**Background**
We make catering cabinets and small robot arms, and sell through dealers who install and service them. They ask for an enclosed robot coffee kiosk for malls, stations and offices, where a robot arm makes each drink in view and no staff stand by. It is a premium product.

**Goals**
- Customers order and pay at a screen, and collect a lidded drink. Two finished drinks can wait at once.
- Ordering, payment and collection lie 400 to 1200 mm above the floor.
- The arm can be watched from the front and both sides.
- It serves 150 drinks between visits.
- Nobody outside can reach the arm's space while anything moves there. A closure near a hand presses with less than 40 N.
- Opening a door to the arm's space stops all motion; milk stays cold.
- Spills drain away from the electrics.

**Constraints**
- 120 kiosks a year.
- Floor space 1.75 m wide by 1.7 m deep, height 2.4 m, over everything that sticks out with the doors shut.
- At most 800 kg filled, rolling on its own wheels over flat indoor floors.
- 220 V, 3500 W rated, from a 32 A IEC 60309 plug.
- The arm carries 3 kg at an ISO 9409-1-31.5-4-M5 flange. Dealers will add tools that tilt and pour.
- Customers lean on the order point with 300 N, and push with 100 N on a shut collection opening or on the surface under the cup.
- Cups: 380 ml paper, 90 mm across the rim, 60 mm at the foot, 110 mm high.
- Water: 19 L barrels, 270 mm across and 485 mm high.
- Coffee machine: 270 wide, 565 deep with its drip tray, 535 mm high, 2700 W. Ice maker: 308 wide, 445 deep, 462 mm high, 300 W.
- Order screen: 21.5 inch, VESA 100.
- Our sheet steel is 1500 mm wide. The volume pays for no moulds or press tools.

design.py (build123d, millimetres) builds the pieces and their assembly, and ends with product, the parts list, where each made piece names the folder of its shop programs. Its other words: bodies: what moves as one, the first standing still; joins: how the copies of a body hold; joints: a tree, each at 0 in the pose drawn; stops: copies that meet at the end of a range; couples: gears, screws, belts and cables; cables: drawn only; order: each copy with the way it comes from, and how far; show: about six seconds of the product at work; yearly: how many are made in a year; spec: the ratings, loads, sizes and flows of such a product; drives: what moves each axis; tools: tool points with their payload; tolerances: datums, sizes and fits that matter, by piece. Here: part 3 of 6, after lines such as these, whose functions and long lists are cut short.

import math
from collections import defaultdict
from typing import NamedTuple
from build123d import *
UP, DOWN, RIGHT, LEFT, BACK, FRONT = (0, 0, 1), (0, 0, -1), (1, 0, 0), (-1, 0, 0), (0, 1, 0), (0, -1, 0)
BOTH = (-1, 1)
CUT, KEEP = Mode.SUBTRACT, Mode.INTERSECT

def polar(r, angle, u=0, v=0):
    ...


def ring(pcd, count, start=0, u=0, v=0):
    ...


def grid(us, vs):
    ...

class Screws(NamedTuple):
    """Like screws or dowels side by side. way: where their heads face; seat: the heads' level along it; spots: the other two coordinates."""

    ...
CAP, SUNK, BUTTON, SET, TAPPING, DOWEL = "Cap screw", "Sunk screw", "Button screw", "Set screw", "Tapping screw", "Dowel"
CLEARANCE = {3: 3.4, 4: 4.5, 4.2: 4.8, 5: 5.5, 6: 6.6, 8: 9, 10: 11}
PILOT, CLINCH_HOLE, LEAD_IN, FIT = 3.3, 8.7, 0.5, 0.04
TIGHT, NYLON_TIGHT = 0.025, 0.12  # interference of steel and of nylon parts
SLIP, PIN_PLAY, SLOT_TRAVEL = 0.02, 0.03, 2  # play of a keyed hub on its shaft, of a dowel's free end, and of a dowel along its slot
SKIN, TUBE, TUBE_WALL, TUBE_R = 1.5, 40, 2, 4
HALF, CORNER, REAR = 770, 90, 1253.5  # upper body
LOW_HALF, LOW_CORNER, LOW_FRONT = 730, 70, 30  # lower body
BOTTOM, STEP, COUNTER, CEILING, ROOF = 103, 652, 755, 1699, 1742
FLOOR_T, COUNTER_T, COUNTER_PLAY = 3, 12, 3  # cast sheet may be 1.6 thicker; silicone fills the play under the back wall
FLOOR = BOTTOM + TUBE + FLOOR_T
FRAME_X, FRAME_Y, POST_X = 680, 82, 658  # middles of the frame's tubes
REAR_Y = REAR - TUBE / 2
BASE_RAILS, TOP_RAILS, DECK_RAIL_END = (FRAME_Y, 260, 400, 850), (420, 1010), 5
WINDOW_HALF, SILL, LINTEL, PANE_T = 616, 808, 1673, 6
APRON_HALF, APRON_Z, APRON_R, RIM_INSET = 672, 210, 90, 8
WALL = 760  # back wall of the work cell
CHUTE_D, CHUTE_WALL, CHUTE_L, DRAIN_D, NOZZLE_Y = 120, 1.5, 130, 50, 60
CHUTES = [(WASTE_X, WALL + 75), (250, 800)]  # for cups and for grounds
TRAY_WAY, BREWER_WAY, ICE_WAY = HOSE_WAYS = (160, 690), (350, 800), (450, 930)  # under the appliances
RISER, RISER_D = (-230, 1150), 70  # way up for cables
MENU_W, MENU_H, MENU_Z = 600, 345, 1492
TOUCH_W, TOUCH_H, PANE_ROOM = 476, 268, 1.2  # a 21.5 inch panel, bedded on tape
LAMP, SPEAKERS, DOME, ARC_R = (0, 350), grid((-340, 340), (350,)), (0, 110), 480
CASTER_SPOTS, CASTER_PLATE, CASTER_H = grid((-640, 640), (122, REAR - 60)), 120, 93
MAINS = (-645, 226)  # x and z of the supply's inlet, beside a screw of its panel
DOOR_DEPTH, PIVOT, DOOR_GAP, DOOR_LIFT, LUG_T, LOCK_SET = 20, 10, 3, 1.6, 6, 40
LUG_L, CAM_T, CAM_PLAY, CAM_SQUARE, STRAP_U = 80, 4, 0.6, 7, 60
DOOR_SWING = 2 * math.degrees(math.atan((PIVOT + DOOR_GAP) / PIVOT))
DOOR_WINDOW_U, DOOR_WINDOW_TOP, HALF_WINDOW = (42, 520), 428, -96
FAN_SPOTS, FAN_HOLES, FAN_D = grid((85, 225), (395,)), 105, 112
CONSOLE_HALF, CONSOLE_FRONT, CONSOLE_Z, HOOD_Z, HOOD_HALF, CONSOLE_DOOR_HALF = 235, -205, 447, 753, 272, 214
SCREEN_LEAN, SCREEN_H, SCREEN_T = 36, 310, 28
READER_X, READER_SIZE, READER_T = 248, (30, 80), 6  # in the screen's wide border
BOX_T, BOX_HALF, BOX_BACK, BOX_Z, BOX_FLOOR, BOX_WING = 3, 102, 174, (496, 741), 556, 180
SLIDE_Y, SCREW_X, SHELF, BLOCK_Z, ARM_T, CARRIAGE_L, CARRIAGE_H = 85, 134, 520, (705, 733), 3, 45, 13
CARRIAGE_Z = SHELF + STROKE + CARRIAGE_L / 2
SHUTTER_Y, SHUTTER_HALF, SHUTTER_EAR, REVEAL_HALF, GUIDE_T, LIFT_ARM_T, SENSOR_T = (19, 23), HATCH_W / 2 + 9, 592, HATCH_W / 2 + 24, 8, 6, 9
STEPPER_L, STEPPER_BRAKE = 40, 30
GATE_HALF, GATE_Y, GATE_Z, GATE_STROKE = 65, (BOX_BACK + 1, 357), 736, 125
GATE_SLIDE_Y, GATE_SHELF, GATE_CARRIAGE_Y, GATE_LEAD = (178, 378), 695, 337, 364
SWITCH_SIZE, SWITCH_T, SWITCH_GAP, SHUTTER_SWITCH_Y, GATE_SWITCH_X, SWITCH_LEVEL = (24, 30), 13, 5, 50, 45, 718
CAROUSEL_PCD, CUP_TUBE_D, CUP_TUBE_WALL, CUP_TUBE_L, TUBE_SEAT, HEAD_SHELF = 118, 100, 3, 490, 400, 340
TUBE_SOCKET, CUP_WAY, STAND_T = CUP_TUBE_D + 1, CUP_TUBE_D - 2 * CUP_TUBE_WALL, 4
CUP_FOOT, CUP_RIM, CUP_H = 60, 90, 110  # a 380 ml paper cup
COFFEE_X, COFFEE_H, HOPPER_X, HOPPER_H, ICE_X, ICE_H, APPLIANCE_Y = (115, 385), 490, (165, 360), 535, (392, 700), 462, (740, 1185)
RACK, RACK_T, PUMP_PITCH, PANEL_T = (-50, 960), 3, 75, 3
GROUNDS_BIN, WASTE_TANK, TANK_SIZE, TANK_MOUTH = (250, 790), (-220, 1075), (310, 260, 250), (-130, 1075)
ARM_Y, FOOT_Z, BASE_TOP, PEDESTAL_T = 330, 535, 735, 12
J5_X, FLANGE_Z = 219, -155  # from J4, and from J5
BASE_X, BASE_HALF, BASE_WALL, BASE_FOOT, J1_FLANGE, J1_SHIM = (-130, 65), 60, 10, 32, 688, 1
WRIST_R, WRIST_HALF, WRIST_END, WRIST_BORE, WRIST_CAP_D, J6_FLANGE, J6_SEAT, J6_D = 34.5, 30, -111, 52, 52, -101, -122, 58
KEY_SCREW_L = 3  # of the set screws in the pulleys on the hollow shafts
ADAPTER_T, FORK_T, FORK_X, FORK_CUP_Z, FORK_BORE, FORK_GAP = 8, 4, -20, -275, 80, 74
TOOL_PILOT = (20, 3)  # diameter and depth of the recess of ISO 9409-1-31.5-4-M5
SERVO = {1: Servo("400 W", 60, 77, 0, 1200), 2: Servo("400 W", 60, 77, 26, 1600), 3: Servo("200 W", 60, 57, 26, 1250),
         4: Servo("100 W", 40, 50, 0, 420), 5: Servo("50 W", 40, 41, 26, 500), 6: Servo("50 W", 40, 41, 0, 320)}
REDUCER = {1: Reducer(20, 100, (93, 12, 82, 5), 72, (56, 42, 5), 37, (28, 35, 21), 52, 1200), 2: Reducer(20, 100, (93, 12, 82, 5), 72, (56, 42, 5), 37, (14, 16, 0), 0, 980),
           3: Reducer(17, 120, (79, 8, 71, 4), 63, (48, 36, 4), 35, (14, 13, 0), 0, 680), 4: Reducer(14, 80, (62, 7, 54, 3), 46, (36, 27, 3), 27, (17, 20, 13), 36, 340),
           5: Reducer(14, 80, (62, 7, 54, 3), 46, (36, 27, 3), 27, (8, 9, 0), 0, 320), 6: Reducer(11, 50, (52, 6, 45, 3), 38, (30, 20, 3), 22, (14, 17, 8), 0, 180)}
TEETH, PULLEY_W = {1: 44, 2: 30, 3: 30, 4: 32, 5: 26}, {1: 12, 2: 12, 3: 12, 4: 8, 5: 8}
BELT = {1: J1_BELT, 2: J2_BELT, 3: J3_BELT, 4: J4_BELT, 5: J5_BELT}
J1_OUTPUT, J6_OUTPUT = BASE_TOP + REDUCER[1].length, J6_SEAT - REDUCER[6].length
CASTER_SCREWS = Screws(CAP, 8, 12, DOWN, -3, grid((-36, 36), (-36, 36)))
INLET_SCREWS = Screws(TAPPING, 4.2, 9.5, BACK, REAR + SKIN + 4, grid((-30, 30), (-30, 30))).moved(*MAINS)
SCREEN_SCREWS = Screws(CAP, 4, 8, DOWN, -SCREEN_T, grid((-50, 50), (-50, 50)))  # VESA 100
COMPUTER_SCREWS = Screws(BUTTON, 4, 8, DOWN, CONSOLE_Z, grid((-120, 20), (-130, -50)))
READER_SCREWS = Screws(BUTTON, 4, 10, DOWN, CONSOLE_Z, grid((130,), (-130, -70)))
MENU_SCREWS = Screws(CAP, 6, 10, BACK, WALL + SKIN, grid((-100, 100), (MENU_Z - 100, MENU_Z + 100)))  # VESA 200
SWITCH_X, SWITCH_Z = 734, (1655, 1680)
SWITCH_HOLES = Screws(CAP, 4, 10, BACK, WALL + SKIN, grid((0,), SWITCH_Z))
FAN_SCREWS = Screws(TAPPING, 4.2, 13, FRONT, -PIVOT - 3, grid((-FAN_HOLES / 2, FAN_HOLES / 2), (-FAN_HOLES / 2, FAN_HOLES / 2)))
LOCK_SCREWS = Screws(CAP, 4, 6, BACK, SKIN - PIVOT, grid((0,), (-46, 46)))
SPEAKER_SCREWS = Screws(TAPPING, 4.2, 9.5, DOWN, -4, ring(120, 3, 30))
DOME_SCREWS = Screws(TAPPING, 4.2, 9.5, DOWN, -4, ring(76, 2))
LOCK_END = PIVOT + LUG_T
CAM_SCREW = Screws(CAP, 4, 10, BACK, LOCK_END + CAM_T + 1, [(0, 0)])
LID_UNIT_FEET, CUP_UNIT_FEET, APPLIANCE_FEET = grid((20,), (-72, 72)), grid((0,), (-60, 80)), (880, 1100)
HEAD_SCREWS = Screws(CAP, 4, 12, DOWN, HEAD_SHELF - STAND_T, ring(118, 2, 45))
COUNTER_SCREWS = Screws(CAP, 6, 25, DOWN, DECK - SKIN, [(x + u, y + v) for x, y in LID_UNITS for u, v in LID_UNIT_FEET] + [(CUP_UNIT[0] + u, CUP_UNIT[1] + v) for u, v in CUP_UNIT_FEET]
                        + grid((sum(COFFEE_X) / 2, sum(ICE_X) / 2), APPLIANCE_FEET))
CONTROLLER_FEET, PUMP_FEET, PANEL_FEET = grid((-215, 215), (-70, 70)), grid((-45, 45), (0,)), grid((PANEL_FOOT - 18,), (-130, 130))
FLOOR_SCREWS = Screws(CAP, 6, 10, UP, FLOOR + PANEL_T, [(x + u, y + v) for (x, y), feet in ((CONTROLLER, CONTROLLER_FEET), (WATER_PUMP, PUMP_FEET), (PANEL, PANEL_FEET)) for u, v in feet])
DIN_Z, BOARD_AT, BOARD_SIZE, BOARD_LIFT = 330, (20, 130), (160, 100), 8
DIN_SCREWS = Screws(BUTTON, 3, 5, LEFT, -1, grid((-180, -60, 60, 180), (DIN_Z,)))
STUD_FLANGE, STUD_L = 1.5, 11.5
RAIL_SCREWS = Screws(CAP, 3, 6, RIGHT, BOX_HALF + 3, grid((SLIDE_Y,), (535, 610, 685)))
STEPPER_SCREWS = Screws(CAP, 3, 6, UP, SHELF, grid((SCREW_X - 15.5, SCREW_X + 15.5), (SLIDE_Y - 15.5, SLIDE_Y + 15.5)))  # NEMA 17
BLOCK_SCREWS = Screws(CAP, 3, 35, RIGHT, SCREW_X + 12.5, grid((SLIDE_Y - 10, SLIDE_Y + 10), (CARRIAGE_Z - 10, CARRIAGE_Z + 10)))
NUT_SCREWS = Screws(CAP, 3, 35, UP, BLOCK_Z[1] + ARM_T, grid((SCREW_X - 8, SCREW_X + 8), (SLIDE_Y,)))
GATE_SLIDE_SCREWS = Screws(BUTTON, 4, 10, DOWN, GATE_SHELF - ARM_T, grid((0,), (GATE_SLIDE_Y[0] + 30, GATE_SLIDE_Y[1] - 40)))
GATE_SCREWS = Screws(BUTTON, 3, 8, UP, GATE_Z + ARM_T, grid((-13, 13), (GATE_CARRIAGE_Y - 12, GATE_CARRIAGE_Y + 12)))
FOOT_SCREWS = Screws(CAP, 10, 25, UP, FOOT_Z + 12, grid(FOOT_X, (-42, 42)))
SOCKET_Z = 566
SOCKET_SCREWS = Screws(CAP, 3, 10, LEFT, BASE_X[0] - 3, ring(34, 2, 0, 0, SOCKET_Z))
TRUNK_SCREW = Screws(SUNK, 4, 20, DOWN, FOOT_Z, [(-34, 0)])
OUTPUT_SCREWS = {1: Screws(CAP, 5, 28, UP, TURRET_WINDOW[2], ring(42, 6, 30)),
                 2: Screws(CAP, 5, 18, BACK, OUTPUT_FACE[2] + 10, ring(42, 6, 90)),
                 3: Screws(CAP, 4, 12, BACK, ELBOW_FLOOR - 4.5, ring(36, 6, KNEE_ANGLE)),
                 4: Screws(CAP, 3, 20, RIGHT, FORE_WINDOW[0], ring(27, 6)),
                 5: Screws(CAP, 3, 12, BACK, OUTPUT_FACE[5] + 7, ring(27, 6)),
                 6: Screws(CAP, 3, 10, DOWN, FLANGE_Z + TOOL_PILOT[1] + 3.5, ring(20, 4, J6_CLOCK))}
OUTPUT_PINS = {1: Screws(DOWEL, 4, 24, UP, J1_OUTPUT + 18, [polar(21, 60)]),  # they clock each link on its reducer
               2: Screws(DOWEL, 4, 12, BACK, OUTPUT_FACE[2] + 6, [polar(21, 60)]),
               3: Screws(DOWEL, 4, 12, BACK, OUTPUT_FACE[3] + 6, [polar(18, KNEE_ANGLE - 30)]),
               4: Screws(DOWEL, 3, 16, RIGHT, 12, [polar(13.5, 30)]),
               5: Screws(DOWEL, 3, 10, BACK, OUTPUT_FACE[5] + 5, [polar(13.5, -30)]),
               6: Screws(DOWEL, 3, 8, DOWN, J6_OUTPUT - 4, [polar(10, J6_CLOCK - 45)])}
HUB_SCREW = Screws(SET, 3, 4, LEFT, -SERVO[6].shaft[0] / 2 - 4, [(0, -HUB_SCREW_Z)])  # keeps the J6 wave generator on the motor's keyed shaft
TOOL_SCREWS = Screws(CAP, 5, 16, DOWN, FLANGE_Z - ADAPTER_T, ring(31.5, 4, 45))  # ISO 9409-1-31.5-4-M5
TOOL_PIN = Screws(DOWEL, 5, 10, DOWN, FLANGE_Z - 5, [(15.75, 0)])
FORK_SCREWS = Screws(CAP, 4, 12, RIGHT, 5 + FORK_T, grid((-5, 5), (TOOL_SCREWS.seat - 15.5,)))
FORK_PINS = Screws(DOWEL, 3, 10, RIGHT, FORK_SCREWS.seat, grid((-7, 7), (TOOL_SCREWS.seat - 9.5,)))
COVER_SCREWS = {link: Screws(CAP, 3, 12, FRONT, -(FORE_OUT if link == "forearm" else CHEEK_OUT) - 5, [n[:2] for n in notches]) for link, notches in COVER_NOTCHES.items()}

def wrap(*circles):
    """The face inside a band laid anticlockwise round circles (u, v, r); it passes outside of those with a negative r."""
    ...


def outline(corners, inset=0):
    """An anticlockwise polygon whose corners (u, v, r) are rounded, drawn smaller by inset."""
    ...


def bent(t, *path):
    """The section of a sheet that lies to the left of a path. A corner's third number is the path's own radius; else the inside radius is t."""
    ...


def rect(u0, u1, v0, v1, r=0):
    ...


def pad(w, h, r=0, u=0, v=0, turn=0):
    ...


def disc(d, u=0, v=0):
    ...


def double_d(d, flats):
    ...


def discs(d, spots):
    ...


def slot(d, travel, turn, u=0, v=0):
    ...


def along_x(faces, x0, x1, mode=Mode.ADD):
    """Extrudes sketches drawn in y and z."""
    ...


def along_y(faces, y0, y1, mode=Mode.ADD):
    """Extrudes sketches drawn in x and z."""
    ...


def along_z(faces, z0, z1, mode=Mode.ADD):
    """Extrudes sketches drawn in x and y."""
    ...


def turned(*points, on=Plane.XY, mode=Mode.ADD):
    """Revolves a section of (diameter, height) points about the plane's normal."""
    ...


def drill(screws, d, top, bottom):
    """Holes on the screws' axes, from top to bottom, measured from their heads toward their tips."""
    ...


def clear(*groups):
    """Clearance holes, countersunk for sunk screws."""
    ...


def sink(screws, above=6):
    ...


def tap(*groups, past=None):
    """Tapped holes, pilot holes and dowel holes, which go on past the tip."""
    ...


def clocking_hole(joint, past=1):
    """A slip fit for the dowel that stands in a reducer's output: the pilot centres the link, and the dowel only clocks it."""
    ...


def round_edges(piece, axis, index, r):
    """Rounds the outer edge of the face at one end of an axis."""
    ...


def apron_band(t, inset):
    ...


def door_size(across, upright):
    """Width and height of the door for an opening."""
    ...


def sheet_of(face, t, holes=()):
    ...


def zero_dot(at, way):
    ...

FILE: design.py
def make_tool_flange():
    pilot, rim, (d, deep) = REDUCER[6].output[0] + FIT, J6_OUTPUT - 3, TOOL_PILOT
    with BuildPart() as flange:
        turned((0, J6_OUTPUT), (pilot, J6_OUTPUT), (pilot, J6_OUTPUT + 1.5), (pilot + 1, J6_OUTPUT + 2), (50, J6_OUTPUT + 2), (50, rim), (J6_D, rim),
               (J6_D, FLANGE_Z + LEAD_IN), (J6_D - 1, FLANGE_Z), (d + 2 * LEAD_IN, FLANGE_Z), (d, FLANGE_Z + LEAD_IN), (d, FLANGE_Z + deep), (0, FLANGE_Z + deep))
        sink(OUTPUT_SCREWS[6], above=8)
        tap(TOOL_SCREWS, past=8)
        tap(TOOL_PIN)
        clocking_hole(6)
        zero_dot((-J6_D / 2, 0, rim - 4), LEFT)
    return flange.part


def make_fork_adapter():
    face = TOOL_SCREWS.seat
    with BuildPart() as adapter:
        along_z(disc(J6_D - 2), face, FLANGE_Z)
        along_z(disc(TOOL_PILOT[0] - FIT), FLANGE_Z, FLANGE_Z + TOOL_PILOT[1] - 0.5)
        along_z(pad(10, 22, 1), face - 20, face)
        clear(TOOL_SCREWS)
        tap(TOOL_PIN, FORK_SCREWS, past=4)
        tap(FORK_PINS, past=5)
    return adapter.part


def make_cup_fork():
    """The tapered cup hangs in its two tines. Once the cup stands, the fork sinks to where the cup is narrower than the gap, and backs off."""
    top, outer = TOOL_SCREWS.seat - 6, FORK_BORE / 2 + 7
    tip = FORK_CUP_Z - 23
    with BuildPart() as fork:
        along_y(bent(FORK_T, (5, top), (5, top - 19), (FORK_X, top - 50), (FORK_X, tip)), -outer, outer)
        along_x(wrap((0, FORK_CUP_Z, outer - 0.5), (18, FORK_CUP_Z + 50, -6), (12, top + 1, 0), (-12, top + 1, 0), (-18, FORK_CUP_Z + 50, -6)), -40, 40, KEEP)
        along_x(disc(FORK_BORE, 0, FORK_CUP_Z), -40, 40, CUT)
        along_x(rect(-FORK_GAP / 2, FORK_GAP / 2, FORK_CUP_Z, tip), -40, 40, CUT)
        clear(FORK_SCREWS)
        tap(FORK_PINS)
    return fork.part


# ======================================================================== Bought: fasteners, bearings and drives


def fastener(kind, d, length):
    with BuildPart() as screw:
        if kind == DOWEL:
            turned((0, 0), (0.8 * d, 0), (d, 0.1 * d), (d, length - 0.1 * d), (0.8 * d, length), (0, length))
        elif kind == SET:
            turned((0, 0), (d, 0), (d, 0.12 * d - length), (0.78 * d, -length), (0, -length))
            along_z(outline(ring(0.58 * d, 6)), -d / 2, 0, CUT)
        elif kind == TAPPING:
            turned((0, 3.5), (5.2, 3.5), (8, 2), (8, 0), (d, 0), (d, 3.4 - length), (0.8, -length), (0, -length))
            along_z([pad(4, 0.9), pad(0.9, 4)], 1.8, 4, CUT)
        else:
            cap = {3: 5.5, 4: 7, 5: 8.5, 6: 10, 8: 13, 10: 16}[d]
            head = {CAP: [(0, d), (cap - 0.15 * d, d), (cap, 0.9 * d), (cap, 0), (d, 0)], SUNK: [(0, 0), (2.24 * d, 0), (d, -0.62 * d)],
                    BUTTON: [(0, 0.55 * d), (0.9 * d, 0.55 * d), (1.9 * d, 0.1 * d), (1.9 * d, 0), (d, 0)]}[kind]
            turned(*head, (d, 0.12 * d - length), (0.78 * d, -length), (0, -length))
            along_z(outline(ring(d * (0.94 if kind == CAP else 0.75), 6)), head[0][1] - 0.45 * d, head[0][1], CUT)
    return screw.part


def ring_of(bore, outer, z0, z1):
    with BuildPart() as hoop:
        turned((bore, z0), (outer, z0), (outer, z1), (bore, z1))
    return hoop.part


def make_pivot_screw():
    with BuildPart() as screw:
        turned((0, 8.5), (10, 8.5), (10, 4), (6, 4), (6, 0), (5, 0), (5, -5), (0, -5))
        along_z(outline(ring(3.5, 6)), 6, 9, CUT)
    return screw.part


def make_clinch_nut():
    with BuildPart() as nut:
        turned((6, -0.9), (CLINCH_HOLE, -0.9), (CLINCH_HOLE, 0), (11, 0), (11, 4), (6, 4))
    return nut.part


def make_earth_stud():
    with BuildPart() as stud:
        turned((0, 0), (14, 0), (14, STUD_FLANGE), (6, STUD_FLANGE), (6, STUD_L), (0, STUD_L))
    return stud.part


KEYS = {8: (3, 1.2), 14: (5, 2), 17: (5, 1.2), 28: (8, 2)}  # width, and height over the shaft: DIN 6885, in the low form on the hollow shafts


def key(d, play=0):
    """A parallel key on a shaft, or its keyway."""
    w, high = KEYS[d]
    return rect(d / 2 - 1.3, d / 2 + high + play, -w / 2, w / 2)


def servo_section(servo, z0, z1):
    along_z(pad(servo.frame, servo.frame), z0, z1)
    along_z(disc(servo.across), z0, z1, KEEP)


def servo_threads(joint):
    return Screws(CAP, SERVO[joint].bolt, 10, UP, 0, SERVO[joint].bolts())


def servo_stator(joint):
    servo = SERVO[joint]
    with BuildPart() as stator:
        servo_section(servo, -servo.stator, 0)
        chamfer(stator.faces().sort_by(Axis.Z)[-1].edges(), 0.5)
        along_z(disc(servo.pilot), 0, 2.5)
        along_z(disc(servo.frame / 2 + 1), 6 - servo.stator, -8, CUT)
        along_z(disc(servo.shaft[0] + 0.1), -servo.stator, 3, CUT)
        drill(servo_threads(joint), servo.bolt, 0, 10)
    return stator.part


def servo_rotor(joint):
    servo, (d, length) = SERVO[joint], SERVO[joint].shaft
    with BuildPart() as rotor:
        along_z(disc(d), 6 - servo.length, length)
        along_z(disc(servo.frame / 2), 6.1 - servo.stator, -8.1)
        along_z(key(d), length / 2, length)
    return rotor.part


def servo_brake(joint):
    servo = SERVO[joint]
    with BuildPart() as brake:
        servo_section(servo, -servo.brake, 0)
        along_z(disc(servo.shaft[0] + 0.4), -servo.brake, 0, CUT)
    return brake.part


def servo_encoder(joint):
    servo = SERVO[joint]
    with BuildPart() as encoder:
        along_z(disc(servo.frame - 2), -servo.encoder, 0)
        round_edges(encoder, Axis.Z, 0, 3)
        along_z(disc(servo.shaft[0] + 0.4), 5 - servo.encoder, 0, CUT)
    return encoder.part


def reducer_bolts(joint, pcd, d, z):
    return Screws(CAP, d, 10, UP, z, ring(pcd, 4 if joint == 6 else 6))


def output_threads(joint):
    unit = REDUCER[joint]
    return reducer_bolts(joint, *unit.output[1:], unit.length)


def circular_spline(joint):
    unit = REDUCER[joint]
    (d, t, pcd, bolt), bore, end = unit.flange, unit.shaft[0] + 0.1, unit.length - 4
    back = [(bore, -3), (unit.spigot, -3), (unit.spigot, 0)] if unit.spigot else [(bore, 0)]
    with BuildPart() as case:
        turned(*back, (d, 0), (d, t), (unit.body, t), (unit.body, end), (unit.body - 4, end), (unit.body - 4, end - 8), (unit.output[0] - 4, end - 8), (unit.output[0] - 4, 2.5), (bore, 2.5))
        drill(reducer_bolts(joint, pcd, bolt, t), CLEARANCE[bolt], 0, t)
    return case.part


def crossed_rollers(joint):
    unit = REDUCER[joint]
    bore, outer, z = unit.output[0] + 0.06, unit.body - 4, unit.length - 9
    with BuildPart() as race:
        turned((bore, z - 3), (outer, z - 3), (outer, z + 2.5), (bore, z + 2.5), (bore, z + 1.5), (bore - 3, z), (bore, z - 1.5))
    return race.part


def lip_seal(joint):
    unit = REDUCER[joint]
    return ring_of(unit.output[0] + 0.06, unit.body - 4, unit.length - 6.5, unit.length - 4)


def flexspline(joint):
    unit = REDUCER[joint]
    d, floor, bore = unit.output[0], unit.length - 11.9, unit.shaft[2] if unit.spigot else 0
    with BuildPart() as cup:
        turned((bore, floor), (d - 5.7, floor), (d - 5.7, 3), (d - 4.1, 3), (d - 4.1, floor), (d, floor),
               (d, unit.length - 10.5), (d - 3, unit.length - 9), (d, unit.length - 7.5), (d, unit.length), (bore, unit.length))
        drill(output_threads(joint), unit.output[2], 0, 10)
        along_z(disc(OUTPUT_PINS[joint].d, *polar(unit.output[1] / 2, 180 / len(OUTPUT_SCREWS[joint].spots))), unit.length - 7, unit.length, CUT)
    return cup.part


def wave_generator(joint):
    unit = REDUCER[joint]
    d, length, bore = unit.shaft
    with BuildPart() as wave:
        shoulder = [(d, PULLEY_W[joint] - length), (d + 3, PULLEY_W[joint] - length), (d + 3, -4), (d, -4)] if unit.spigot else []
        turned((bore, -length), (d, -length), *shoulder, (d, 2.6), (unit.output[0] - 5.8, 2.6), (unit.output[0] - 5.8, 9), (d, 9), (d, unit.length - 12.2), (bore, unit.length - 12.2))
        if joint in BELT:
            along_z(key(d), -length, PULLEY_W[joint] - length)
        else:
            along_z(disc(bore + SLIP), -length, unit.length, CUT)
            along_z(key(bore, 0.1), -length, 0, CUT)
            drill(HUB_SCREW, HUB_SCREW.d, 0, HUB_SCREW.length + 1)
    return wave.part


def pulley_d(joint):
    return TEETH[joint] * 3 / math.pi - 0.76  # HTD 3M


def pulley_screw(joint):
    return Screws(SET, 3, 4, BACK, SERVO[joint].shaft[0] / 2 + 4, [(0, PULLEY_W[joint] / 2)])


def key_screw(joint):
    """It bears on the key, and ends below the floor of the pulley's grooves, where the belt's teeth run."""
    d = REDUCER[joint].shaft[0]
    return Screws(SET, 3, KEY_SCREW_L, RIGHT, d / 2 + KEYS[d][1] + KEY_SCREW_L, [(0, PULLEY_W[joint] / 2)])


def pulley(joint, on_motor):
    """The motor's pulley has flanges and a set screw. The reducer's has no flanges, so that a slack belt slides off it;
    on a hollow shaft it slips on to a shoulder and has a set screw over the key, on the others it is pressed."""
    d, w, bore = pulley_d(joint), PULLEY_W[joint], (SERVO if on_motor else REDUCER)[joint].shaft[0]
    with BuildPart() as wheel:
        along_z(disc(d), 0, w)
        along_z(discs(1.9, ring(d - 0.5, TEETH[joint])), 0, w, CUT)
        if on_motor:
            along_z(disc(d + 4), 0, 0.8)
            along_z(disc(d + 4), w - 0.8, w)
            drill(pulley_screw(joint), 3, -d, 5)
        elif REDUCER[joint].spigot:
            drill(key_screw(joint), 3, -d, KEY_SCREW_L + 1)
        along_z(disc(bore + SLIP if on_motor or REDUCER[joint].spigot else bore - TIGHT), 0, w, CUT)
        along_z(key(bore, 0.1), 0, w, CUT)
    return wheel.part


def belt(joint):
    d, w, span = pulley_d(joint), PULLEY_W[joint], BELT[joint]
    with BuildPart() as band:
        along_z(slot(d + 2.6, span, 0, span / 2), 0, w * 0.75)
        along_z(slot(d + 0.04, span, 0, span / 2), 0, w, CUT)
    return band.part


def make_arm_socket():
    x = BASE_X[0]
    with BuildPart() as socket:
        along_x(wrap((-17, SOCKET_Z, 4), (17, SOCKET_Z, 4), (0, SOCKET_Z + 8, 14)), x - 3, x)
        along_x(disc(23, 0, SOCKET_Z + 8), x - 7, x + 14)
        clear(SOCKET_SCREWS)
    return socket.part

def make_trunk_clamp():
    x = TRUNK_SCREW.spots[0][0]
    with BuildPart() as clamp:
        along_x(rect(-15, 15, FOOT_SCREWS.seat, SOCKET_Z + 23, 2), x - 5, x + 5)
        along_x(disc(18, 0, SOCKET_Z + 8), x - 5, x + 5, CUT)
        tap(TRUNK_SCREW)
    return clamp.part


def make_guide_rail():
    with BuildPart() as rail:
        along_x(rect(SLIDE_Y - 6, SLIDE_Y + 6, SHELF, BOX_Z[1]), BOX_HALF, BOX_HALF + 8)
        along_z([rect(BOX_HALF + 4, BOX_HALF + 6, SLIDE_Y + s * 5, SLIDE_Y + s * 7) for s in BOTH], SHELF, BOX_Z[1], CUT)
        sink(RAIL_SCREWS)
    return rail.part


def make_guide_carriage():
    z = (CARRIAGE_Z - CARRIAGE_L / 2, CARRIAGE_Z + CARRIAGE_L / 2)
    with BuildPart() as carriage:
        along_z(rect(BOX_HALF + 3, BOX_HALF + CARRIAGE_H, SLIDE_Y - 13.5, SLIDE_Y + 13.5), *z)
        along_z(rect(BOX_HALF, BOX_HALF + 8.05, SLIDE_Y - 6.05, SLIDE_Y + 6.05), *z, CUT)
        along_z([rect(BOX_HALF + 4.05, BOX_HALF + 5.95, SLIDE_Y + s * 5.05, SLIDE_Y + s * 7) for s in BOTH], *z)
        tap(BLOCK_SCREWS, past=1.5)
    return carriage.part


def make_stepper():
    with BuildPart() as motor:
        along_z(pad(42, 42, 5, SCREW_X, SLIDE_Y), SHELF - ARM_T - STEPPER_L, SHELF - ARM_T)
        along_z(disc(22, SCREW_X, SLIDE_Y), SHELF - ARM_T, SHELF - 1)
        along_z(disc(8.1, SCREW_X, SLIDE_Y), SHELF - 38, SHELF, CUT)
        tap(STEPPER_SCREWS, past=1.5)
    return motor.part


def make_shutter_brake():
    tail = SHELF - ARM_T - STEPPER_L
    with BuildPart() as brake:
        along_z(pad(42, 42, 8, SCREW_X, SLIDE_Y), tail - STEPPER_BRAKE, tail)
    return brake.part


def make_lead_screw():
    return ring_of(0, 8, SHELF - 37.9, BOX_Z[1] - 1)


def make_lead_nut():
    z = BLOCK_Z[0]
    with BuildPart() as nut:
        turned((8.1, z - 3.5), (22, z - 3.5), (22, z), (10.2, z), (10.2, z + 11), (8.1, z + 11), on=Plane((SCREW_X, SLIDE_Y, 0)))
        tap(NUT_SCREWS)
    return nut.part


def make_sensor():
    with BuildPart() as sensor:
        along_z(rect(-5, 5, -18, 5, 1), -SENSOR_T, 0)
        along_z(disc(CLEARANCE[3]), -SENSOR_T, 0, CUT)
    return sensor.part


def make_hatch_switch():
    with BuildPart() as switch:
        along_z(pad(*SWITCH_SIZE, 2), -SWITCH_T, 0)
        along_z(discs(CLEARANCE[3], grid((0,), (-9, 9))), -SWITCH_T, 0, CUT)
    return switch.part


def gate_tongue(play):
    """The section in which the gate's slide holds its carriage."""
    z = GATE_SHELF
    return [rect(-14 - play, 14 + play, z + 14 - play, z + 24 + play), rect(-6 - play, 6 + play, z + 20, z + 32)]


def make_gate_slide():
    with BuildPart() as case:
        along_y(rect(-20, 20, GATE_SHELF, GATE_SHELF + 30, 2), *GATE_SLIDE_Y)
        along_y(gate_tongue(0.05), GATE_CARRIAGE_Y - 20 - GATE_STROKE, GATE_CARRIAGE_Y + 20, CUT)
        tap(GATE_SLIDE_SCREWS, past=2)
    return case.part


def make_gate_carriage():
    ends = (GATE_CARRIAGE_Y - 20, GATE_CARRIAGE_Y + 20)
    with BuildPart() as carriage:
        along_y([*gate_tongue(0), rect(-20, 20, GATE_SHELF + 31, GATE_Z)], *ends)
        tap(GATE_SCREWS, past=2)
    return carriage.part


# ======================================================================== Bought: cabinet fittings

WHEEL_D, TRAIL = 65, 30
AXLE = (-TRAIL, WHEEL_D / 2 - CASTER_H)


def make_caster_mount():
    with BuildPart() as mount:
        along_z(pad(95, 95, 8), -3, 0)
        along_z(disc(64), -12, -3)
        clear(CASTER_SCREWS)
    return mount.part


def make_caster_fork():
    """With its hood and brake pedal."""
    with BuildPart() as fork:
        along_y(wrap((*AXLE, 15), (62, -54, 14), (22, -30, 17.9), (-24, -30, 17.9)), -23, 23)
        along_y(disc(WHEEL_D + 4, *AXLE), -17, 17, CUT)
        along_y(disc(10, *AXLE), -25, 25)
        along_z(disc(60), -18, -12)
    return fork.part


def make_caster_wheel():
    with BuildPart() as wheel:
        along_y(disc(WHEEL_D, *AXLE), -16, 16)
        fillet(wheel.edges().filter_by(GeomType.CIRCLE), 6)
        along_y(disc(10.1, *AXLE), -16, 16, CUT)
    return wheel.part


def lock_body(face, shank, *screws):
    with BuildPart() as body:
        along_y(face, -PIVOT - 6, -PIVOT)
        along_y(shank, -PIVOT, LOCK_END - 0.2)
        along_y(disc(12.2), -PIVOT - 6, LOCK_END, CUT)
        tap(*screws, past=0.8)
        along_y(outline([(-2, -2), (9.5, -2), (9.5, 9.5, 6), (-2, 9.5)]), 4.9, 9.1, CUT)  # lets the barrel's lug turn a quarter
    return body.part


def make_panel_lock():
    return lock_body(pad(28, 108, 4), pad(24, 76, 3), LOCK_SCREWS)


def make_cam_lock():
    return lock_body(disc(30), double_d(22, 20))


def panel_nut(d):
    with BuildPart() as nut:
        along_z(outline(ring(d + 9, 6)), 0, 4)
        along_z(disc(d), 0, 4, CUT)
    return nut.part


def make_lock_barrel():
    with BuildPart() as barrel:
        along_y(disc(12), -PIVOT - 7, LOCK_END)
        along_y(rect(0, 8.6, -2, 2), 5, 9)
        along_y(pad(CAM_SQUARE, CAM_SQUARE, 0.6), LOCK_END, LOCK_END + CAM_T - 0.3)
        along_y(pad(1.5, 7), -PIVOT - 7, 0, CUT)
        tap(CAM_SCREW, past=2)
    return barrel.part


def pane(x0, x1, z0, z1, y):
    with BuildPart() as glass:
        along_y(rect(x0 - 15, x1 + 15, z0 - 15, z1 + 15), y, y + PANE_T)
    return glass.part


def make_front_pane():
    return pane(-WINDOW_HALF, WINDOW_HALF, SILL, LINTEL, SKIN)


def make_left_pane():
    return pane(*DOOR_WINDOW_U, -DOOR_WINDOW_TOP, DOOR_WINDOW_TOP, SKIN - PIVOT)


def make_right_pane():
    return pane(*DOOR_WINDOW_U, HALF_WINDOW, DOOR_WINDOW_TOP, SKIN - PIVOT)


def make_fan():
    with BuildPart() as fan:
        along_y(pad(119, 119, 6), SKIN - PIVOT, SKIN - PIVOT + 25)
        along_y(disc(FAN_D), -PIVOT, 30, CUT)
        along_y([pad(116, 5), pad(5, 116)], 12, 16)
        along_y(disc(44), -5, 16)
        along_y([pad(36, 20, 3, *polar(35, a), a + 20) for a in range(0, 360, 72)], 0, 3)
        along_y(discs(PILOT, FAN_SCREWS.spots), -PIVOT, 30, CUT)
    return fan.part


def make_fan_guard():
    with BuildPart() as guard:
        along_y(pad(122, 122, 8), -PIVOT - 3, -PIVOT)
        along_y([slot(5, 2 * math.sqrt(54**2 - z * z) - 8, 0, 0, z) for z in range(-48, 49, 8)], -PIVOT - 3, 0, CUT)
        along_y(discs(CLEARANCE[4.2], FAN_SCREWS.spots), -PIVOT - 3, 0, CUT)
    return guard.part


def brick(w, d, h, r=2):
    """A plain case that stands on z = 0."""
    return sheet_of(pad(w, d, r), h)


def light_strip(w, length):
    with BuildPart() as strip:
        along_z(outline([(-w / 2, -5, 2), (w / 2, -5, 2), (w / 2, 0), (-w / 2, 0)]), 0, length)
    return strip.part


def make_roof_light():
    with BuildPart() as strip:
        along_z(bent(4, (-HALF - 4, WALL + 10), (-HALF - 4, -4, CORNER + 4), (HALF + 4, -4, CORNER + 4), (HALF + 4, WALL + 10)), 1702, 1724)
    return strip.part


def make_apron_light():
    with BuildPart() as strip:
        along_y(apron_band(5, RIM_INSET - 5), 8, LOW_FRONT - 1)
    return strip.part


def make_ceiling_arc():
    with BuildPart() as strip:
        turned((2 * ARC_R - 22, -5), (2 * ARC_R, -5), (2 * ARC_R, 0), (2 * ARC_R - 22, 0))
        along_z(rect(0, ARC_R, -190, 340), -5, 0, KEEP)
    return strip.part


def make_ceiling_lamp():
    with BuildPart() as lamp:
        turned((0, -14), (230, -12), (270, -5), (270, 0), (239.6, 0), (239.6, 30), (0, 30))
        along_z([rect(s * 114, s * 125, -12, 12) for s in BOTH], 0, 27, CUT)
        along_y([outline([(s * 119, SKIN), (s * 120.7, SKIN), (s * 119.6, 10), (s * 119.6, 28), (s * 118.6, 28)][::s]) for s in BOTH], -8, 8)  # spring clips
    return lamp.part


def make_speaker():
    with BuildPart() as speaker:
        turned((0, -4), (130, -4), (134, 0), (104.6, 0), (104.6, 8), (50, 32), (0, 32))
        clear(SPEAKER_SCREWS)
        along_z(discs(9, ring(36, 6) + ring(68, 12) + ring(98, 18)), -4, -1, CUT)
    return speaker.part


def make_dome_camera():
    with BuildPart() as dome:
        turned((0, -26), (30, -23), (52, -14), (62, -4), (86, -4), (88, 0), (59.6, 0), (59.6, 25), (0, 25))
        clear(DOME_SCREWS)
    return dome.part


def make_touchscreen():
    with BuildPart() as screen:
        along_z(pad(2 * (HOOD_HALF - SKIN) - 2, SCREEN_H - 2 * SKIN - 4, 6), SKIN - SCREEN_T, 0)
        along_z(pad(TOUCH_W + 2 * PANE_ROOM, TOUCH_H + 2 * PANE_ROOM, 0, -12), -2, 0, CUT)
        along_z(pad(*(size + 0.4 for size in READER_SIZE), 3, READER_X), -READER_T, 0, CUT)
        tap(SCREEN_SCREWS)
    return screen.part


def make_touch_panel():
    return sheet_of(pad(TOUCH_W, TOUCH_H, 0, -12), 2)


def make_menu_display():
    with BuildPart() as display:
        along_y(pad(MENU_W, MENU_H, 3, 0, MENU_Z), WALL - 40, WALL - 22)
        along_y(pad(420, 260, 20, 0, MENU_Z), WALL - 22, WALL)
        along_y(pad(MENU_W - 16 + 2 * PANE_ROOM, MENU_H - 16 + 2 * PANE_ROOM, 0, 0, MENU_Z), WALL - 40, WALL - 38, CUT)
        tap(MENU_SCREWS)
    return display.part


def make_menu_panel():
    with BuildPart() as panel:
        along_y(pad(MENU_W - 16, MENU_H - 16, 0, 0, MENU_Z), WALL - 40, WALL - 38)
    return panel.part


def make_door_switch():
    with BuildPart() as switch:
        along_y(rect(-12, 12, SWITCH_Z[0] - 10, SWITCH_Z[1] + 10, 2), WALL - 60, WALL)
        tap(SWITCH_HOLES)
    return switch.part


def make_door_magnet():
    with BuildPart() as magnet:
        along_y(pad(30, 35, 2), SKIN - PIVOT, DOOR_DEPTH - PIVOT)
    return magnet.part


def make_computer():
    z = CONSOLE_Z + SKIN
    with BuildPart() as computer:
        along_z(rect(-140, 40, -150, -30, 4), z, z + 55)
        along_y([rect(x, x + 6, z + 43, z + 55) for x in range(-130, 30, 12)], -150, -30, CUT)
        tap(COMPUTER_SCREWS)
    return computer.part


def make_payment_unit():
    with BuildPart() as unit:
        along_z(rect(90, 170, -150, -50, 6), CONSOLE_Z + SKIN, CONSOLE_Z + 110)
        tap(READER_SCREWS)
    return unit.part


# ======================================================================== Bought: dispensers and appliances


def foot_screws(feet):
    return COUNTER_SCREWS._replace(seat=COUNTER_SCREWS.seat - COUNTER, spots=feet)


def make_lid_press():
    """Drops a lid from its carousel; its pad lifts the cup into the lid. It faces +x."""
    with BuildPart() as press:
        along_z(disc(190, 0), 0, 36)
        along_z(rect(-95, -25, -55, 55, 8), 36, 255)
        along_z(disc(230), 255, 385)
        along_z(rect(35, 120, -120, 120), 255, 282, CUT)
        along_z(disc(98, CAROUSEL_PCD / 2), 255, 385, CUT)
        along_z(disc(20.2), 345, 385, CUT)
        along_z([rect(-55, -35, -20, 20), rect(-36, -20, -8, 8)], 80, 196, CUT)
        tap(foot_screws(LID_UNIT_FEET))
    return press.part


def make_lid_pad():
    with BuildPart() as plate:
        along_z([rect(-54.9, -35.1, -19.9, 19.9), rect(-36, -10, -7.9, 7.9)], 80, 116)
        along_z(rect(-12, CAROUSEL_PCD / 2, -7.9, 7.9), 95, 107)
        along_z(disc(92, CAROUSEL_PCD / 2), 105, 116)
    return plate.part


def tube_sockets(spots, low, high):
    """A socket for each tube, and under it the way for the cups, with the three fingers that hold the lowest rim."""
    along_z(discs(TUBE_SOCKET, spots), TUBE_SEAT, high, CUT)
    along_z(discs(CUP_WAY, spots), low, high, CUT)
    along_z([pad(7, 12, 0, *polar(CUP_WAY / 2 - 2, a, *spot), a) for spot in spots for a in (0, 120, 240)], TUBE_SEAT - 3, TUBE_SEAT)


def carousel(d, low):
    with BuildPart() as drum:
        along_z(disc(d), low + 0.2, 420)
        along_z(disc(20), low - 39.9, low + 1)
        tube_sockets(ring(CAROUSEL_PCD, 3), low, 420)
    return drum.part


def make_lid_carousel():
    return carousel(230, 385)


def make_cup_carousel():
    return carousel(226, 350)


def make_cup_dispenser():
    """It faces -x; its separator drops one cup into the fork."""
    with BuildPart() as dispenser:
        along_z(disc(226), 250, 350)
        along_y(outline([(-30, 0), (92, 0), (92, 250), (10, 250), (10, 30)]), -75, 95)
        along_z(disc(98, -CAROUSEL_PCD / 2), 250, 350, CUT)
        along_z(disc(20.2), 310, 350, CUT)
        tap(foot_screws(CUP_UNIT_FEET))
    return dispenser.part


def make_cup_head():
    """A single cup separator with its motor."""
    with BuildPart() as head:
        along_z(disc(134), HEAD_SHELF, 415)
        along_z(rect(-112, -55, -22, 22, 4), HEAD_SHELF + 6, HEAD_SHELF + 32)
        along_z(disc(34, -92), HEAD_SHELF - 38, HEAD_SHELF + 6)
        tube_sockets([(0, 0)], HEAD_SHELF, 415)
        tap(HEAD_SCREWS)
    return head.part


def stack(count, pitch):
    """Nested cups or lids, of which the rims show."""
    with BuildPart() as pile:
        turned((0, 0), *[p for k in range(count) for p in ((CUP_RIM, k * pitch), (CUP_RIM, k * pitch + 3), (CUP_RIM - 4, k * pitch + pitch - 1))], (0, count * pitch - 1))
    return pile.part


def appliance_feet(xs):
    return foot_screws(grid((sum(xs) / 2,), APPLIANCE_FEET))


COFFEE_MID, COFFEE_NOSE = sum(COFFEE_X) / 2, 670


def make_coffee_machine():
    with BuildPart() as machine:
        along_x(outline([(APPLIANCE_Y[0], 0), (APPLIANCE_Y[1], 0), (APPLIANCE_Y[1], COFFEE_H, 10), (COFFEE_NOSE, COFFEE_H, 10), (COFFEE_NOSE, 292, 6), (APPLIANCE_Y[0], 280)]), *COFFEE_X)
        along_y([rect(COFFEE_X[0] + 8, COFFEE_X[1] - 8, z, z + 3) for z in (150, 190, 230)], APPLIANCE_Y[0], APPLIANCE_Y[0] + 2, CUT)
        along_z(disc(CHUTE_D - 10, *CHUTES[1]), 0, 120, CUT)  # the grounds fall through its floor
        tap(appliance_feet(COFFEE_X))
    return machine.part


def make_coffee_screen():
    with BuildPart() as screen:
        along_y(rect(COFFEE_X[0] + 4, COFFEE_X[1] - 4, 305, COFFEE_H - 14, 6), COFFEE_NOSE - 4, COFFEE_NOSE)
    return screen.part


def make_coffee_spout():
    with BuildPart() as spout:
        along_y(rect(COFFEE_MID - 32, COFFEE_MID + 32, 248, 280, 5), COFFEE_NOSE + 4, APPLIANCE_Y[0])
        along_z(discs(10, grid((COFFEE_MID - 10, COFFEE_MID + 10), (COFFEE_NOSE + 16,))), 238, 248)
    return spout.part


def make_drip_tray():
    with BuildPart() as tray:
        along_z(outline([(COFFEE_X[0], 620, 20), (COFFEE_X[1], 620, 20), (COFFEE_X[1], APPLIANCE_Y[0]), (COFFEE_X[0], APPLIANCE_Y[0])]), 0, 95)
        along_z([slot(5, 80, 90, COFFEE_MID + x, 682) for x in range(-108, 109, 12)], 88, 95, CUT)
        along_z(rect(COFFEE_X[0] + 10, COFFEE_X[1] - 10, 632, APPLIANCE_Y[0] - 8, 12), 6, 90, CUT)  # its pan and drain
        along_z(disc(12, *TRAY_WAY), 0, 6, CUT)
    return tray.part


def make_bean_hopper():
    with BuildPart() as hopper:
        along_z(rect(*HOPPER_X, COFFEE_NOSE + 25, 960, 14), COFFEE_H, HOPPER_H)
    return hopper.part


def make_ice_maker():
    mid = 530
    with BuildPart() as maker:
        along_z(rect(*ICE_X, *APPLIANCE_Y, 8), 0, ICE_H)
        along_y(rect(mid - 56, mid + 56, 115, 345, 8), APPLIANCE_Y[0], APPLIANCE_Y[0] + 110, CUT)
        along_z(disc(50, mid, APPLIANCE_Y[0] + 50), 290, 346)
        along_y(rect(*ICE_X, ICE_H - 32, ICE_H - 29), APPLIANCE_Y[0], APPLIANCE_Y[0] + 2, CUT)
        tap(appliance_feet(ICE_X))
    return maker.part


def vessel(d, high, neck):
    """A bottle or barrel."""
    with BuildPart() as bottle:
        turned((0, 0), (d - 10, 0), (d, 8), (d, high - 0.4 * d), (neck, high - 0.18 * d), (neck, high), (0, high))
    return bottle.part


def open_bin(w, d):
    with BuildPart() as bin_:
        along_z(pad(w, d, 30), 0, 470)
        along_z(pad(w - 6, d - 6, 27), 3, 470, CUT)
    return bin_.part


def make_waste_tank():
    (w, d, high), mouth = TANK_SIZE, [a - b for a, b in zip(TANK_MOUTH, WASTE_TANK)]
    with BuildPart() as tank:
        along_z(pad(w, d, 30), 0, high)
        along_z(disc(96, *mouth), high, high + 12)
        along_z(pad(w - 5, d - 5, 27.5), 2.5, high - 2.5, CUT)
        along_z(disc(90, *mouth), high - 3, high + 12, CUT)
    return tank.part


def make_riser_sleeve():
    """Its collar keeps spills out of the way for the cables."""
    d = RISER_D - 0.4
    with BuildPart() as sleeve:
        turned((d - 4, -20), (d, -20), (d, 0), (d + 12, 0), (d + 12, 2), (d, 2), (d, 20), (d - 4, 20))
    return sleeve.part


def make_antenna():
    with BuildPart() as puck:
        turned((0, 0), (80, 0), (76, 11), (60, 15), (0, 15))
    return puck.part


def make_milk_cooler():
    with BuildPart() as cooler:
        along_z(pad(250, 440, 10), 0, 420)
        along_z([rect(-125, 125, -182, -179)], 417, 420, CUT)
        along_y([slot(6, 120, 90, x, 120) for x in range(-90, 91, 15)], 216, 220, CUT)
    return cooler.part


def make_water_pump():
    with BuildPart() as pump:
        along_z(pad(110, 60, 6), 0, PANEL_T)
        along_z(pad(50, 60), PANEL_T, 20)
        along_y(disc(66, 0, 48), -70, 50)
        along_y(pad(74, 74, 10, 0, 48), 50, 90)
        along_z(discs(CLEARANCE[FLOOR_SCREWS.d], PUMP_FEET), 0, PANEL_T, CUT)
    return pump.part


def make_syrup_pump():
    with BuildPart() as pump:
        along_y(slot(30, 32, 0), RACK_T, RACK_T + 9)
        along_y(disc(38), RACK_T, RACK_T + 26)
        along_y(disc(28), RACK_T, RACK_T + 66)
        along_y(discs(3, grid((-24, 24), (0,))), 0, RACK_T + 9, CUT)
    return pump.part


def make_syrup_nozzle():
    with BuildPart() as nozzle:
        turned((0, -20), (4, -20), (4, -16), (5, -16), (5, 0), (3.4, 0), (3.4, 7), (4.2, 7), (3.2, 11), (0, 11))
        along_z(outline(ring(8, 6)), 0, 3)
        along_z(disc(2.5), -20, 11, CUT)
    return nozzle.part


def make_drip_funnel():
    d = DRAIN_D - 1
    with BuildPart() as funnel:
        turned((10, -40), (13, -40), (13, -28), (d, -14), (d, 0), (d + 12, 0), (d + 11, 1), (d - 2, 1), (d - 2, -13), (10, -27))
    return funnel.part


def make_arm_controller():
    with BuildPart() as cabinet:
        along_z(pad(460, 200, 4), 0, PANEL_T)
        along_z(pad(400, 220, 4), 0, 300)
        along_x([slot(6, 160, 90, y, 160) for y in range(-80, 81, 16)], 197, 200, CUT)
        along_z(discs(CLEARANCE[FLOOR_SCREWS.d], CONTROLLER_FEET), 0, PANEL_T, CUT)
    return cabinet.part


def make_din_rail():
    """Top-hat rail 35 x 7.5 (EN 60715)."""
    with BuildPart() as rail:
        half = [(0, 13.5), (-6.5, 13.5), (-6.5, 17.5), (-7.5, 17.5), (-7.5, 12.5), (-1, 12.5)]
        along_y(Pos(0, DIN_Z) * outline(half + [(x, -z) for x, z in half[::-1]]), -208, 208)
        clear(DIN_SCREWS)
    return rail.part


def din_module(w, h, depth):
    with BuildPart() as module:
        along_y(outline([(-4, -h / 2), (-4, h / 2), (20 - depth, h / 2), (20 - depth, 22), (-depth, 22), (-depth, -22), (20 - depth, -22), (20 - depth, -h / 2)]), -w / 2, w / 2)
        along_y([rect(-7.5, -6.5, -17.5, 17.5), rect(-7, 0, -16.8, 16.8), rect(-24, -7, -17.5, -16.5), rect(-24, 0, -20.5, -19)], -w, w, CUT)  # its sprung latch
    return module.part


def make_stop_button():
    with BuildPart() as button:
        turned((0, 30), (34, 28), (40, 18), (20, 16), (20, 8), (30, 8), (30, 0), (22, 0), (22, -42), (0, -42))
    return button.part


def make_main_switch():
    with BuildPart() as switch:
        along_z(pad(48, 48, 4), 0, 6)
        along_z(disc(34), 6, 14)
        along_z(pad(10, 40, 3), 14, 28)
        along_z(disc(22), -42, 0)
    return switch.part


def make_mains_inlet():
    y = REAR + SKIN
    with BuildPart() as inlet:
        along_y(pad(75, 75, 6, *MAINS), y, y + 4)
        turned((0, -25), (50, -25), (50, 0), (57, 0), (57, 48), (51, 48), (51, 8), (0, 8), on=Plane((MAINS[0], y, MAINS[1]), z_dir=BACK))
        along_y(discs(6, ring(25, 3, 30, *MAINS)), y + 8, y + 44)
        clear(INLET_SCREWS)
    return inlet.part


def grommet(d):
    """For a hole of d in the skin, which lies from z = 0 up."""
    with BuildPart() as rubber:
        turned((d - 4, -2), (d + 4, -2), (d + 4, 0), (d, 0), (d, SKIN), (d + 1.5, SKIN), (d, SKIN + 2), (d - 4, SKIN + 2))
    return rubber.part


def cable_bush(d):
    length = {19: 16.5, 14: 13.5}[d]
    with BuildPart() as bush:
        turned((d - 2, 1), (d + 2, 1), (d + 2, 0), (d + NYLON_TIGHT, 0), (d + NYLON_TIGHT, -length), (d - 2, -length))
    return bush.part


def make_cable_clamp():
    """Origin under its screw, on the cheek."""
    with BuildPart() as clamp:
        along_x(bent(1, (-20, 0), (-20, 13), (-5, 13), (-5, 0), (4, 0)), -4, 4)
        along_z(disc(CLEARANCE[3]), -1, 3, CUT)
    return clamp.part


def m6_nut(nylon):
    with BuildPart() as nut:
        along_z(outline(ring(11.5, 6)), 0, 5.2)
        if nylon:
            turned((0, 5.2), (9.4, 5.2), (8, 7), (0, 7))
        along_z(disc(6), 0, 7, CUT)
    return nut.part


# ======================================================================== Assembly: each copy's place, body, joins and way in

PLACES, BODIES, FASTENERS = defaultdict(list), defaultdict(list, cabinet=[]), {}
JOINS, GROUPS, JOINTS, STOPS, COUPLES, DRIVES, STRAPS = [], [], [], [], [], [], []
HERE = Location()


def point(frame, *p):
    return [round(c, 3) for c in (frame * Pos(*p)).position]


def heading(frame, way):
    return tuple(round(b - a, 6) for a, b in zip(frame.position, (frame * Pos(*way)).position))


def far(way, travel):
    return tuple(c * travel for c in way)


def via(start, *stops):
    """The moves from a point through stops; None keeps a coordinate."""
    moves = []
    for stop in stops:
        moves.append(tuple(0 if b is None else b - a for a, b in zip(start, stop)))
        start = [a + move for a, move in zip(start, moves[-1])]
    return [move for move in moves if any(move)]


def on(origin, x, z):
    return Location(Plane(origin, x, z))


class Bench:
    """A list of assembly steps. Places and ways are given in its frame; a way is one move outward, or a list of moves."""

    def __init__(self, name=None, frame=HERE, body="cabinet"):
        self.name, self.frame, self.body, self.steps = name, frame, body, []

    def step(self, names, way):
        if way is None:
            how = {}
        elif isinstance(way, str):
            how = {"in_place": way}
        elif isinstance(way, list):
            how = {"path": [heading(self.frame, move) for move in way]}
        else:
            how = {"from": heading(self.frame, tuple(Vector(way).normalized())), "travel": Vector(way).length}
        self.steps.append({"put": names, **how})

    def unit(self, way, *parts, **joins):
        """Pieces that go in at once, each as (piece, place, body); the joins are the first one's."""
        names = []
        for piece, at, body in parts:
            PLACES[piece].append(self.frame * at)
            names.append(f"{piece}-{len(PLACES[piece])}")
            BODIES[body or self.body].append(names[-1])
        self.step(names, way)
        JOINS.extend([names[0], other, kind] for kind, others in joins.items() for other in ([others] if isinstance(others, str) else others))
        return names

    def put(self, piece, way=None, at=HERE, body=None, **joins):
        return self.unit(way, (piece, at, body), **joins)[0]

    def screw(self, screws, at=HERE, body=None, way=None, **joins):
        FASTENERS[screws.name] = screws
        places = [at * Location(plane.offset(-screws.length * (screws.kind == DOWEL))) for plane in screws.planes]
        names = self.unit(way or heading(at, far(screws.way, screws.length + 8)), *[(screws.name, place, body) for place in places])
        JOINS.extend([name, other, kind] for name in names for kind, other in joins.items())
        return names

    def bring(self, bench, way):
        GROUPS.append({"group": bench.name, "steps": bench.steps})
        self.step(["@" + bench.name], way)

    def joint(self, name, kind, parent, at, axis, **more):
        """A joint that moves the body of its own name."""
        JOINTS.append({"name": name, "type": kind, "on": parent, "moves": name, "at": point(self.frame, *at), "axis": heading(self.frame, axis), **more})


def stud_at(origin, way):
    return Location(Plane(origin, z_dir=way))


def weld_stud(bench, sheet, at, *lane):
    """An earth stud, masked while its piece is coated."""
    bench.put("Earth stud", via(at.position, point(at, 0, 0, 30), *lane), at, weld=sheet)
    return at


def fit_earth(bench, at, *lane):
    """The washer and nut that clamp a lead's eyelet."""
    for piece, z in (("Serrated washer", STUD_FLANGE), ("Earth nut", STUD_FLANGE + 0.7)):
        bench.put(piece, via(at.position, point(at, 0, 0, 30), *lane), at * Pos(Z=z))


def fit_fan(bench, at):
    bench.put("Fan", heading(at, far(BACK, 40)), at)
    bench.put("Fan guard", heading(at, far(FRONT, 20)), at)
    bench.screw(FAN_SCREWS, at)


def fit_button(bench, piece, at):
    bench.put(piece, heading(at, far(UP, 60)), at)
    bench.put("Panel nut M22", heading(at, far(DOWN, 50)), at * on((0, 0, -SKIN), RIGHT, DOWN))


def door_frame(edge, along, inward, upright):
    """On the pivot of a door that hangs at one edge of its opening."""
    x, y = Vector(along), Vector(inward)
    return on(Vector(*edge, sum(upright) / 2) + x * (DOOR_GAP + PIVOT) + y * PIVOT, x, x.cross(y))


def weld_door_lugs(bench, skin, frame, across, upright):
    w, h = door_size(across, upright)
    inward = heading(frame, far(BACK, 40))
    lugs = [bench.put("Hinge lug", inward, frame * Pos(Z=s * (h / 2 + DOOR_LIFT + LUG_T / 2)), weld=skin) for s in BOTH]
    return skin, lugs, bench.put("Keeper", inward, frame * Pos(X=w - PIVOT + DOOR_GAP), weld=skin)


def hang_door(bench, name, piece, frame, across, upright, fittings, lane):
    """The pivot screws and the lock's cam reach the shut door along a lane through the cabinet."""
    (w, h), (skin, lugs, keeper), lock = door_size(across, upright), fittings, name + " lock"
    at = Pos(X=w - PIVOT - LOCK_SET)
    leaf = Bench(name + " leaf", frame, name)
    tray, low = leaf.put(piece), -1 if heading(frame, UP)[2] > 0 else 1
    if name in HINGE_STUDS:
        fit_earth(leaf, weld_stud(leaf, tray, stud_at((STRAP_U, SKIN - PIVOT, 0), BACK)))
        STRAPS.append((name, frame))
    kind = "Cam lock" if "Console" in piece else "Panel lock"
    case, barrel = leaf.unit(far(FRONT, 40), (kind, at, name), (kind + " barrel", at, lock))
    if kind == "Cam lock":
        leaf.put("Panel nut M22", far(BACK, 40), at * on((0, SKIN - PIVOT, 0), RIGHT, BACK))
    else:
        leaf.screw(LOCK_SCREWS, at)
    if "glazed" in piece:
        leaf.put(piece.split()[0] + " pane", far(BACK, 40), glue=tray)  # on a bed of silicone, whose thickness is left out
        leaf.put("Door magnet", far(BACK, 30), Pos(w - PIVOT - 24, 0, low * (sum(upright) - sum(SWITCH_Z)) / 2), glue=tray)
    if piece == "Left service door":
        for u, v in FAN_SPOTS:
            fit_fan(leaf, Pos(u, 0, v))
    site = Bench(frame=frame)
    site.steps = bench.steps
    site.put("Door washer", far(FRONT, 30), Pos(Z=low * (h + DOOR_LIFT) / 2 - DOOR_LIFT / 2))
    site.bring(leaf, far(FRONT, 60))
    for s in BOTH:
        pivot = frame * on((0, 0, s * (h / 2 + DOOR_LIFT)), RIGHT, (0, 0, -s))
        bench.put("Pivot screw", via(pivot.position, frame.position, point(frame, 0, 30, 0), *lane), pivot)
    way = via(point(frame * at, 0, CAM_SCREW.seat, 0), point(frame * at, 0, CAM_SCREW.seat + 16, 0), *lane)
    bench.put("Lock cam", way, frame * at * on((0, LOCK_END + CAM_T, 0), RIGHT, FRONT), lock)
    bench.put("Cam washer", way, frame * at * on((0, LOCK_END + CAM_T, 0), RIGHT, BACK), lock)
    bench.screw(CAM_SCREW, frame * at, lock, way)
    site.joint(name, "hinge", "cabinet", (0, 0, 0), DOWN, range=[0, round(DOOR_SWING, 1)], after={lock: 90}, holds_by="hand")
    site.joint(lock, "hinge", name, tuple(at.position), FRONT, range=[0, 90], holds_by=[case, barrel])
    STOPS.extend([{"joint": name, "at": 0, "between": [tray, keeper]}, {"joint": name, "at": round(DOOR_SWING, 1), "between": [tray, skin]}])


# ---- The welded shell: MIG on the frame, stitch welds on the skins, coated as one
kiosk = Bench()


def lying(x, y, z, way):
    return on((x, y, z), UP, way)


def rail_ring(z, crosses, legs):
    rear = kiosk.put("Rear rail", far(UP, 60) if legs else None, lying(SKIN - LOW_HALF, REAR_Y, z, RIGHT), weld=legs[2:])
    sides = [kiosk.put("Side rail", far(UP, 60), lying(s * FRAME_X, FRAME_Y - TUBE / 2, z, BACK), weld=[rear, *legs[k:k + 1][:len(legs)]]) for k, s in enumerate(BOTH)]
    return [rear, *sides, *(kiosk.put("Cross rail", far(UP, 60), lying(TUBE / 2 - FRAME_X, y, z, RIGHT), weld=sides) for y in crosses)]


base_rails = rail_ring(BOTTOM + TUBE / 2, BASE_RAILS, [])
for k, (x, y) in enumerate(CASTER_SPOTS):
    kiosk.put("Caster plate", far(DOWN, 30), Pos(x, y, CASTER_H), weld=[base_rails[1 + k // 2], base_rails[0 if k % 2 else 3]])
bench = Bench("floor")
floor = bench.put("Floor", weld=base_rails[1:3] + base_rails[4:])
for x, y in FLOOR_SCREWS.spots:
    bench.put("Clinch nut", far(DOWN, 10), on((x, y, FLOOR - FLOOR_T), RIGHT, DOWN), press=floor)
kiosk.bring(bench, far(UP, 30))
stumps = [kiosk.put("Pedestal leg", far(UP, 30), Pos(x, y, FLOOR), weld=floor) for x, y in grid((BASE_X[0] + 30, BASE_X[1] - 30), BASE_RAILS[1:3])]
ARM = Pos(Y=ARM_Y)
pedestal = kiosk.put("Pedestal plate", far(UP, 30), ARM, weld=stumps)
legs = [kiosk.put("Front leg", far(UP, 30), Pos(s * FRAME_X, FRAME_Y, FLOOR), weld=floor) for s in BOTH]
legs += [kiosk.put("Rear leg", far(UP, 30), Pos(s * (LOW_HALF - SKIN - TUBE / 2), REAR_Y, FLOOR), weld=floor) for s in BOTH]
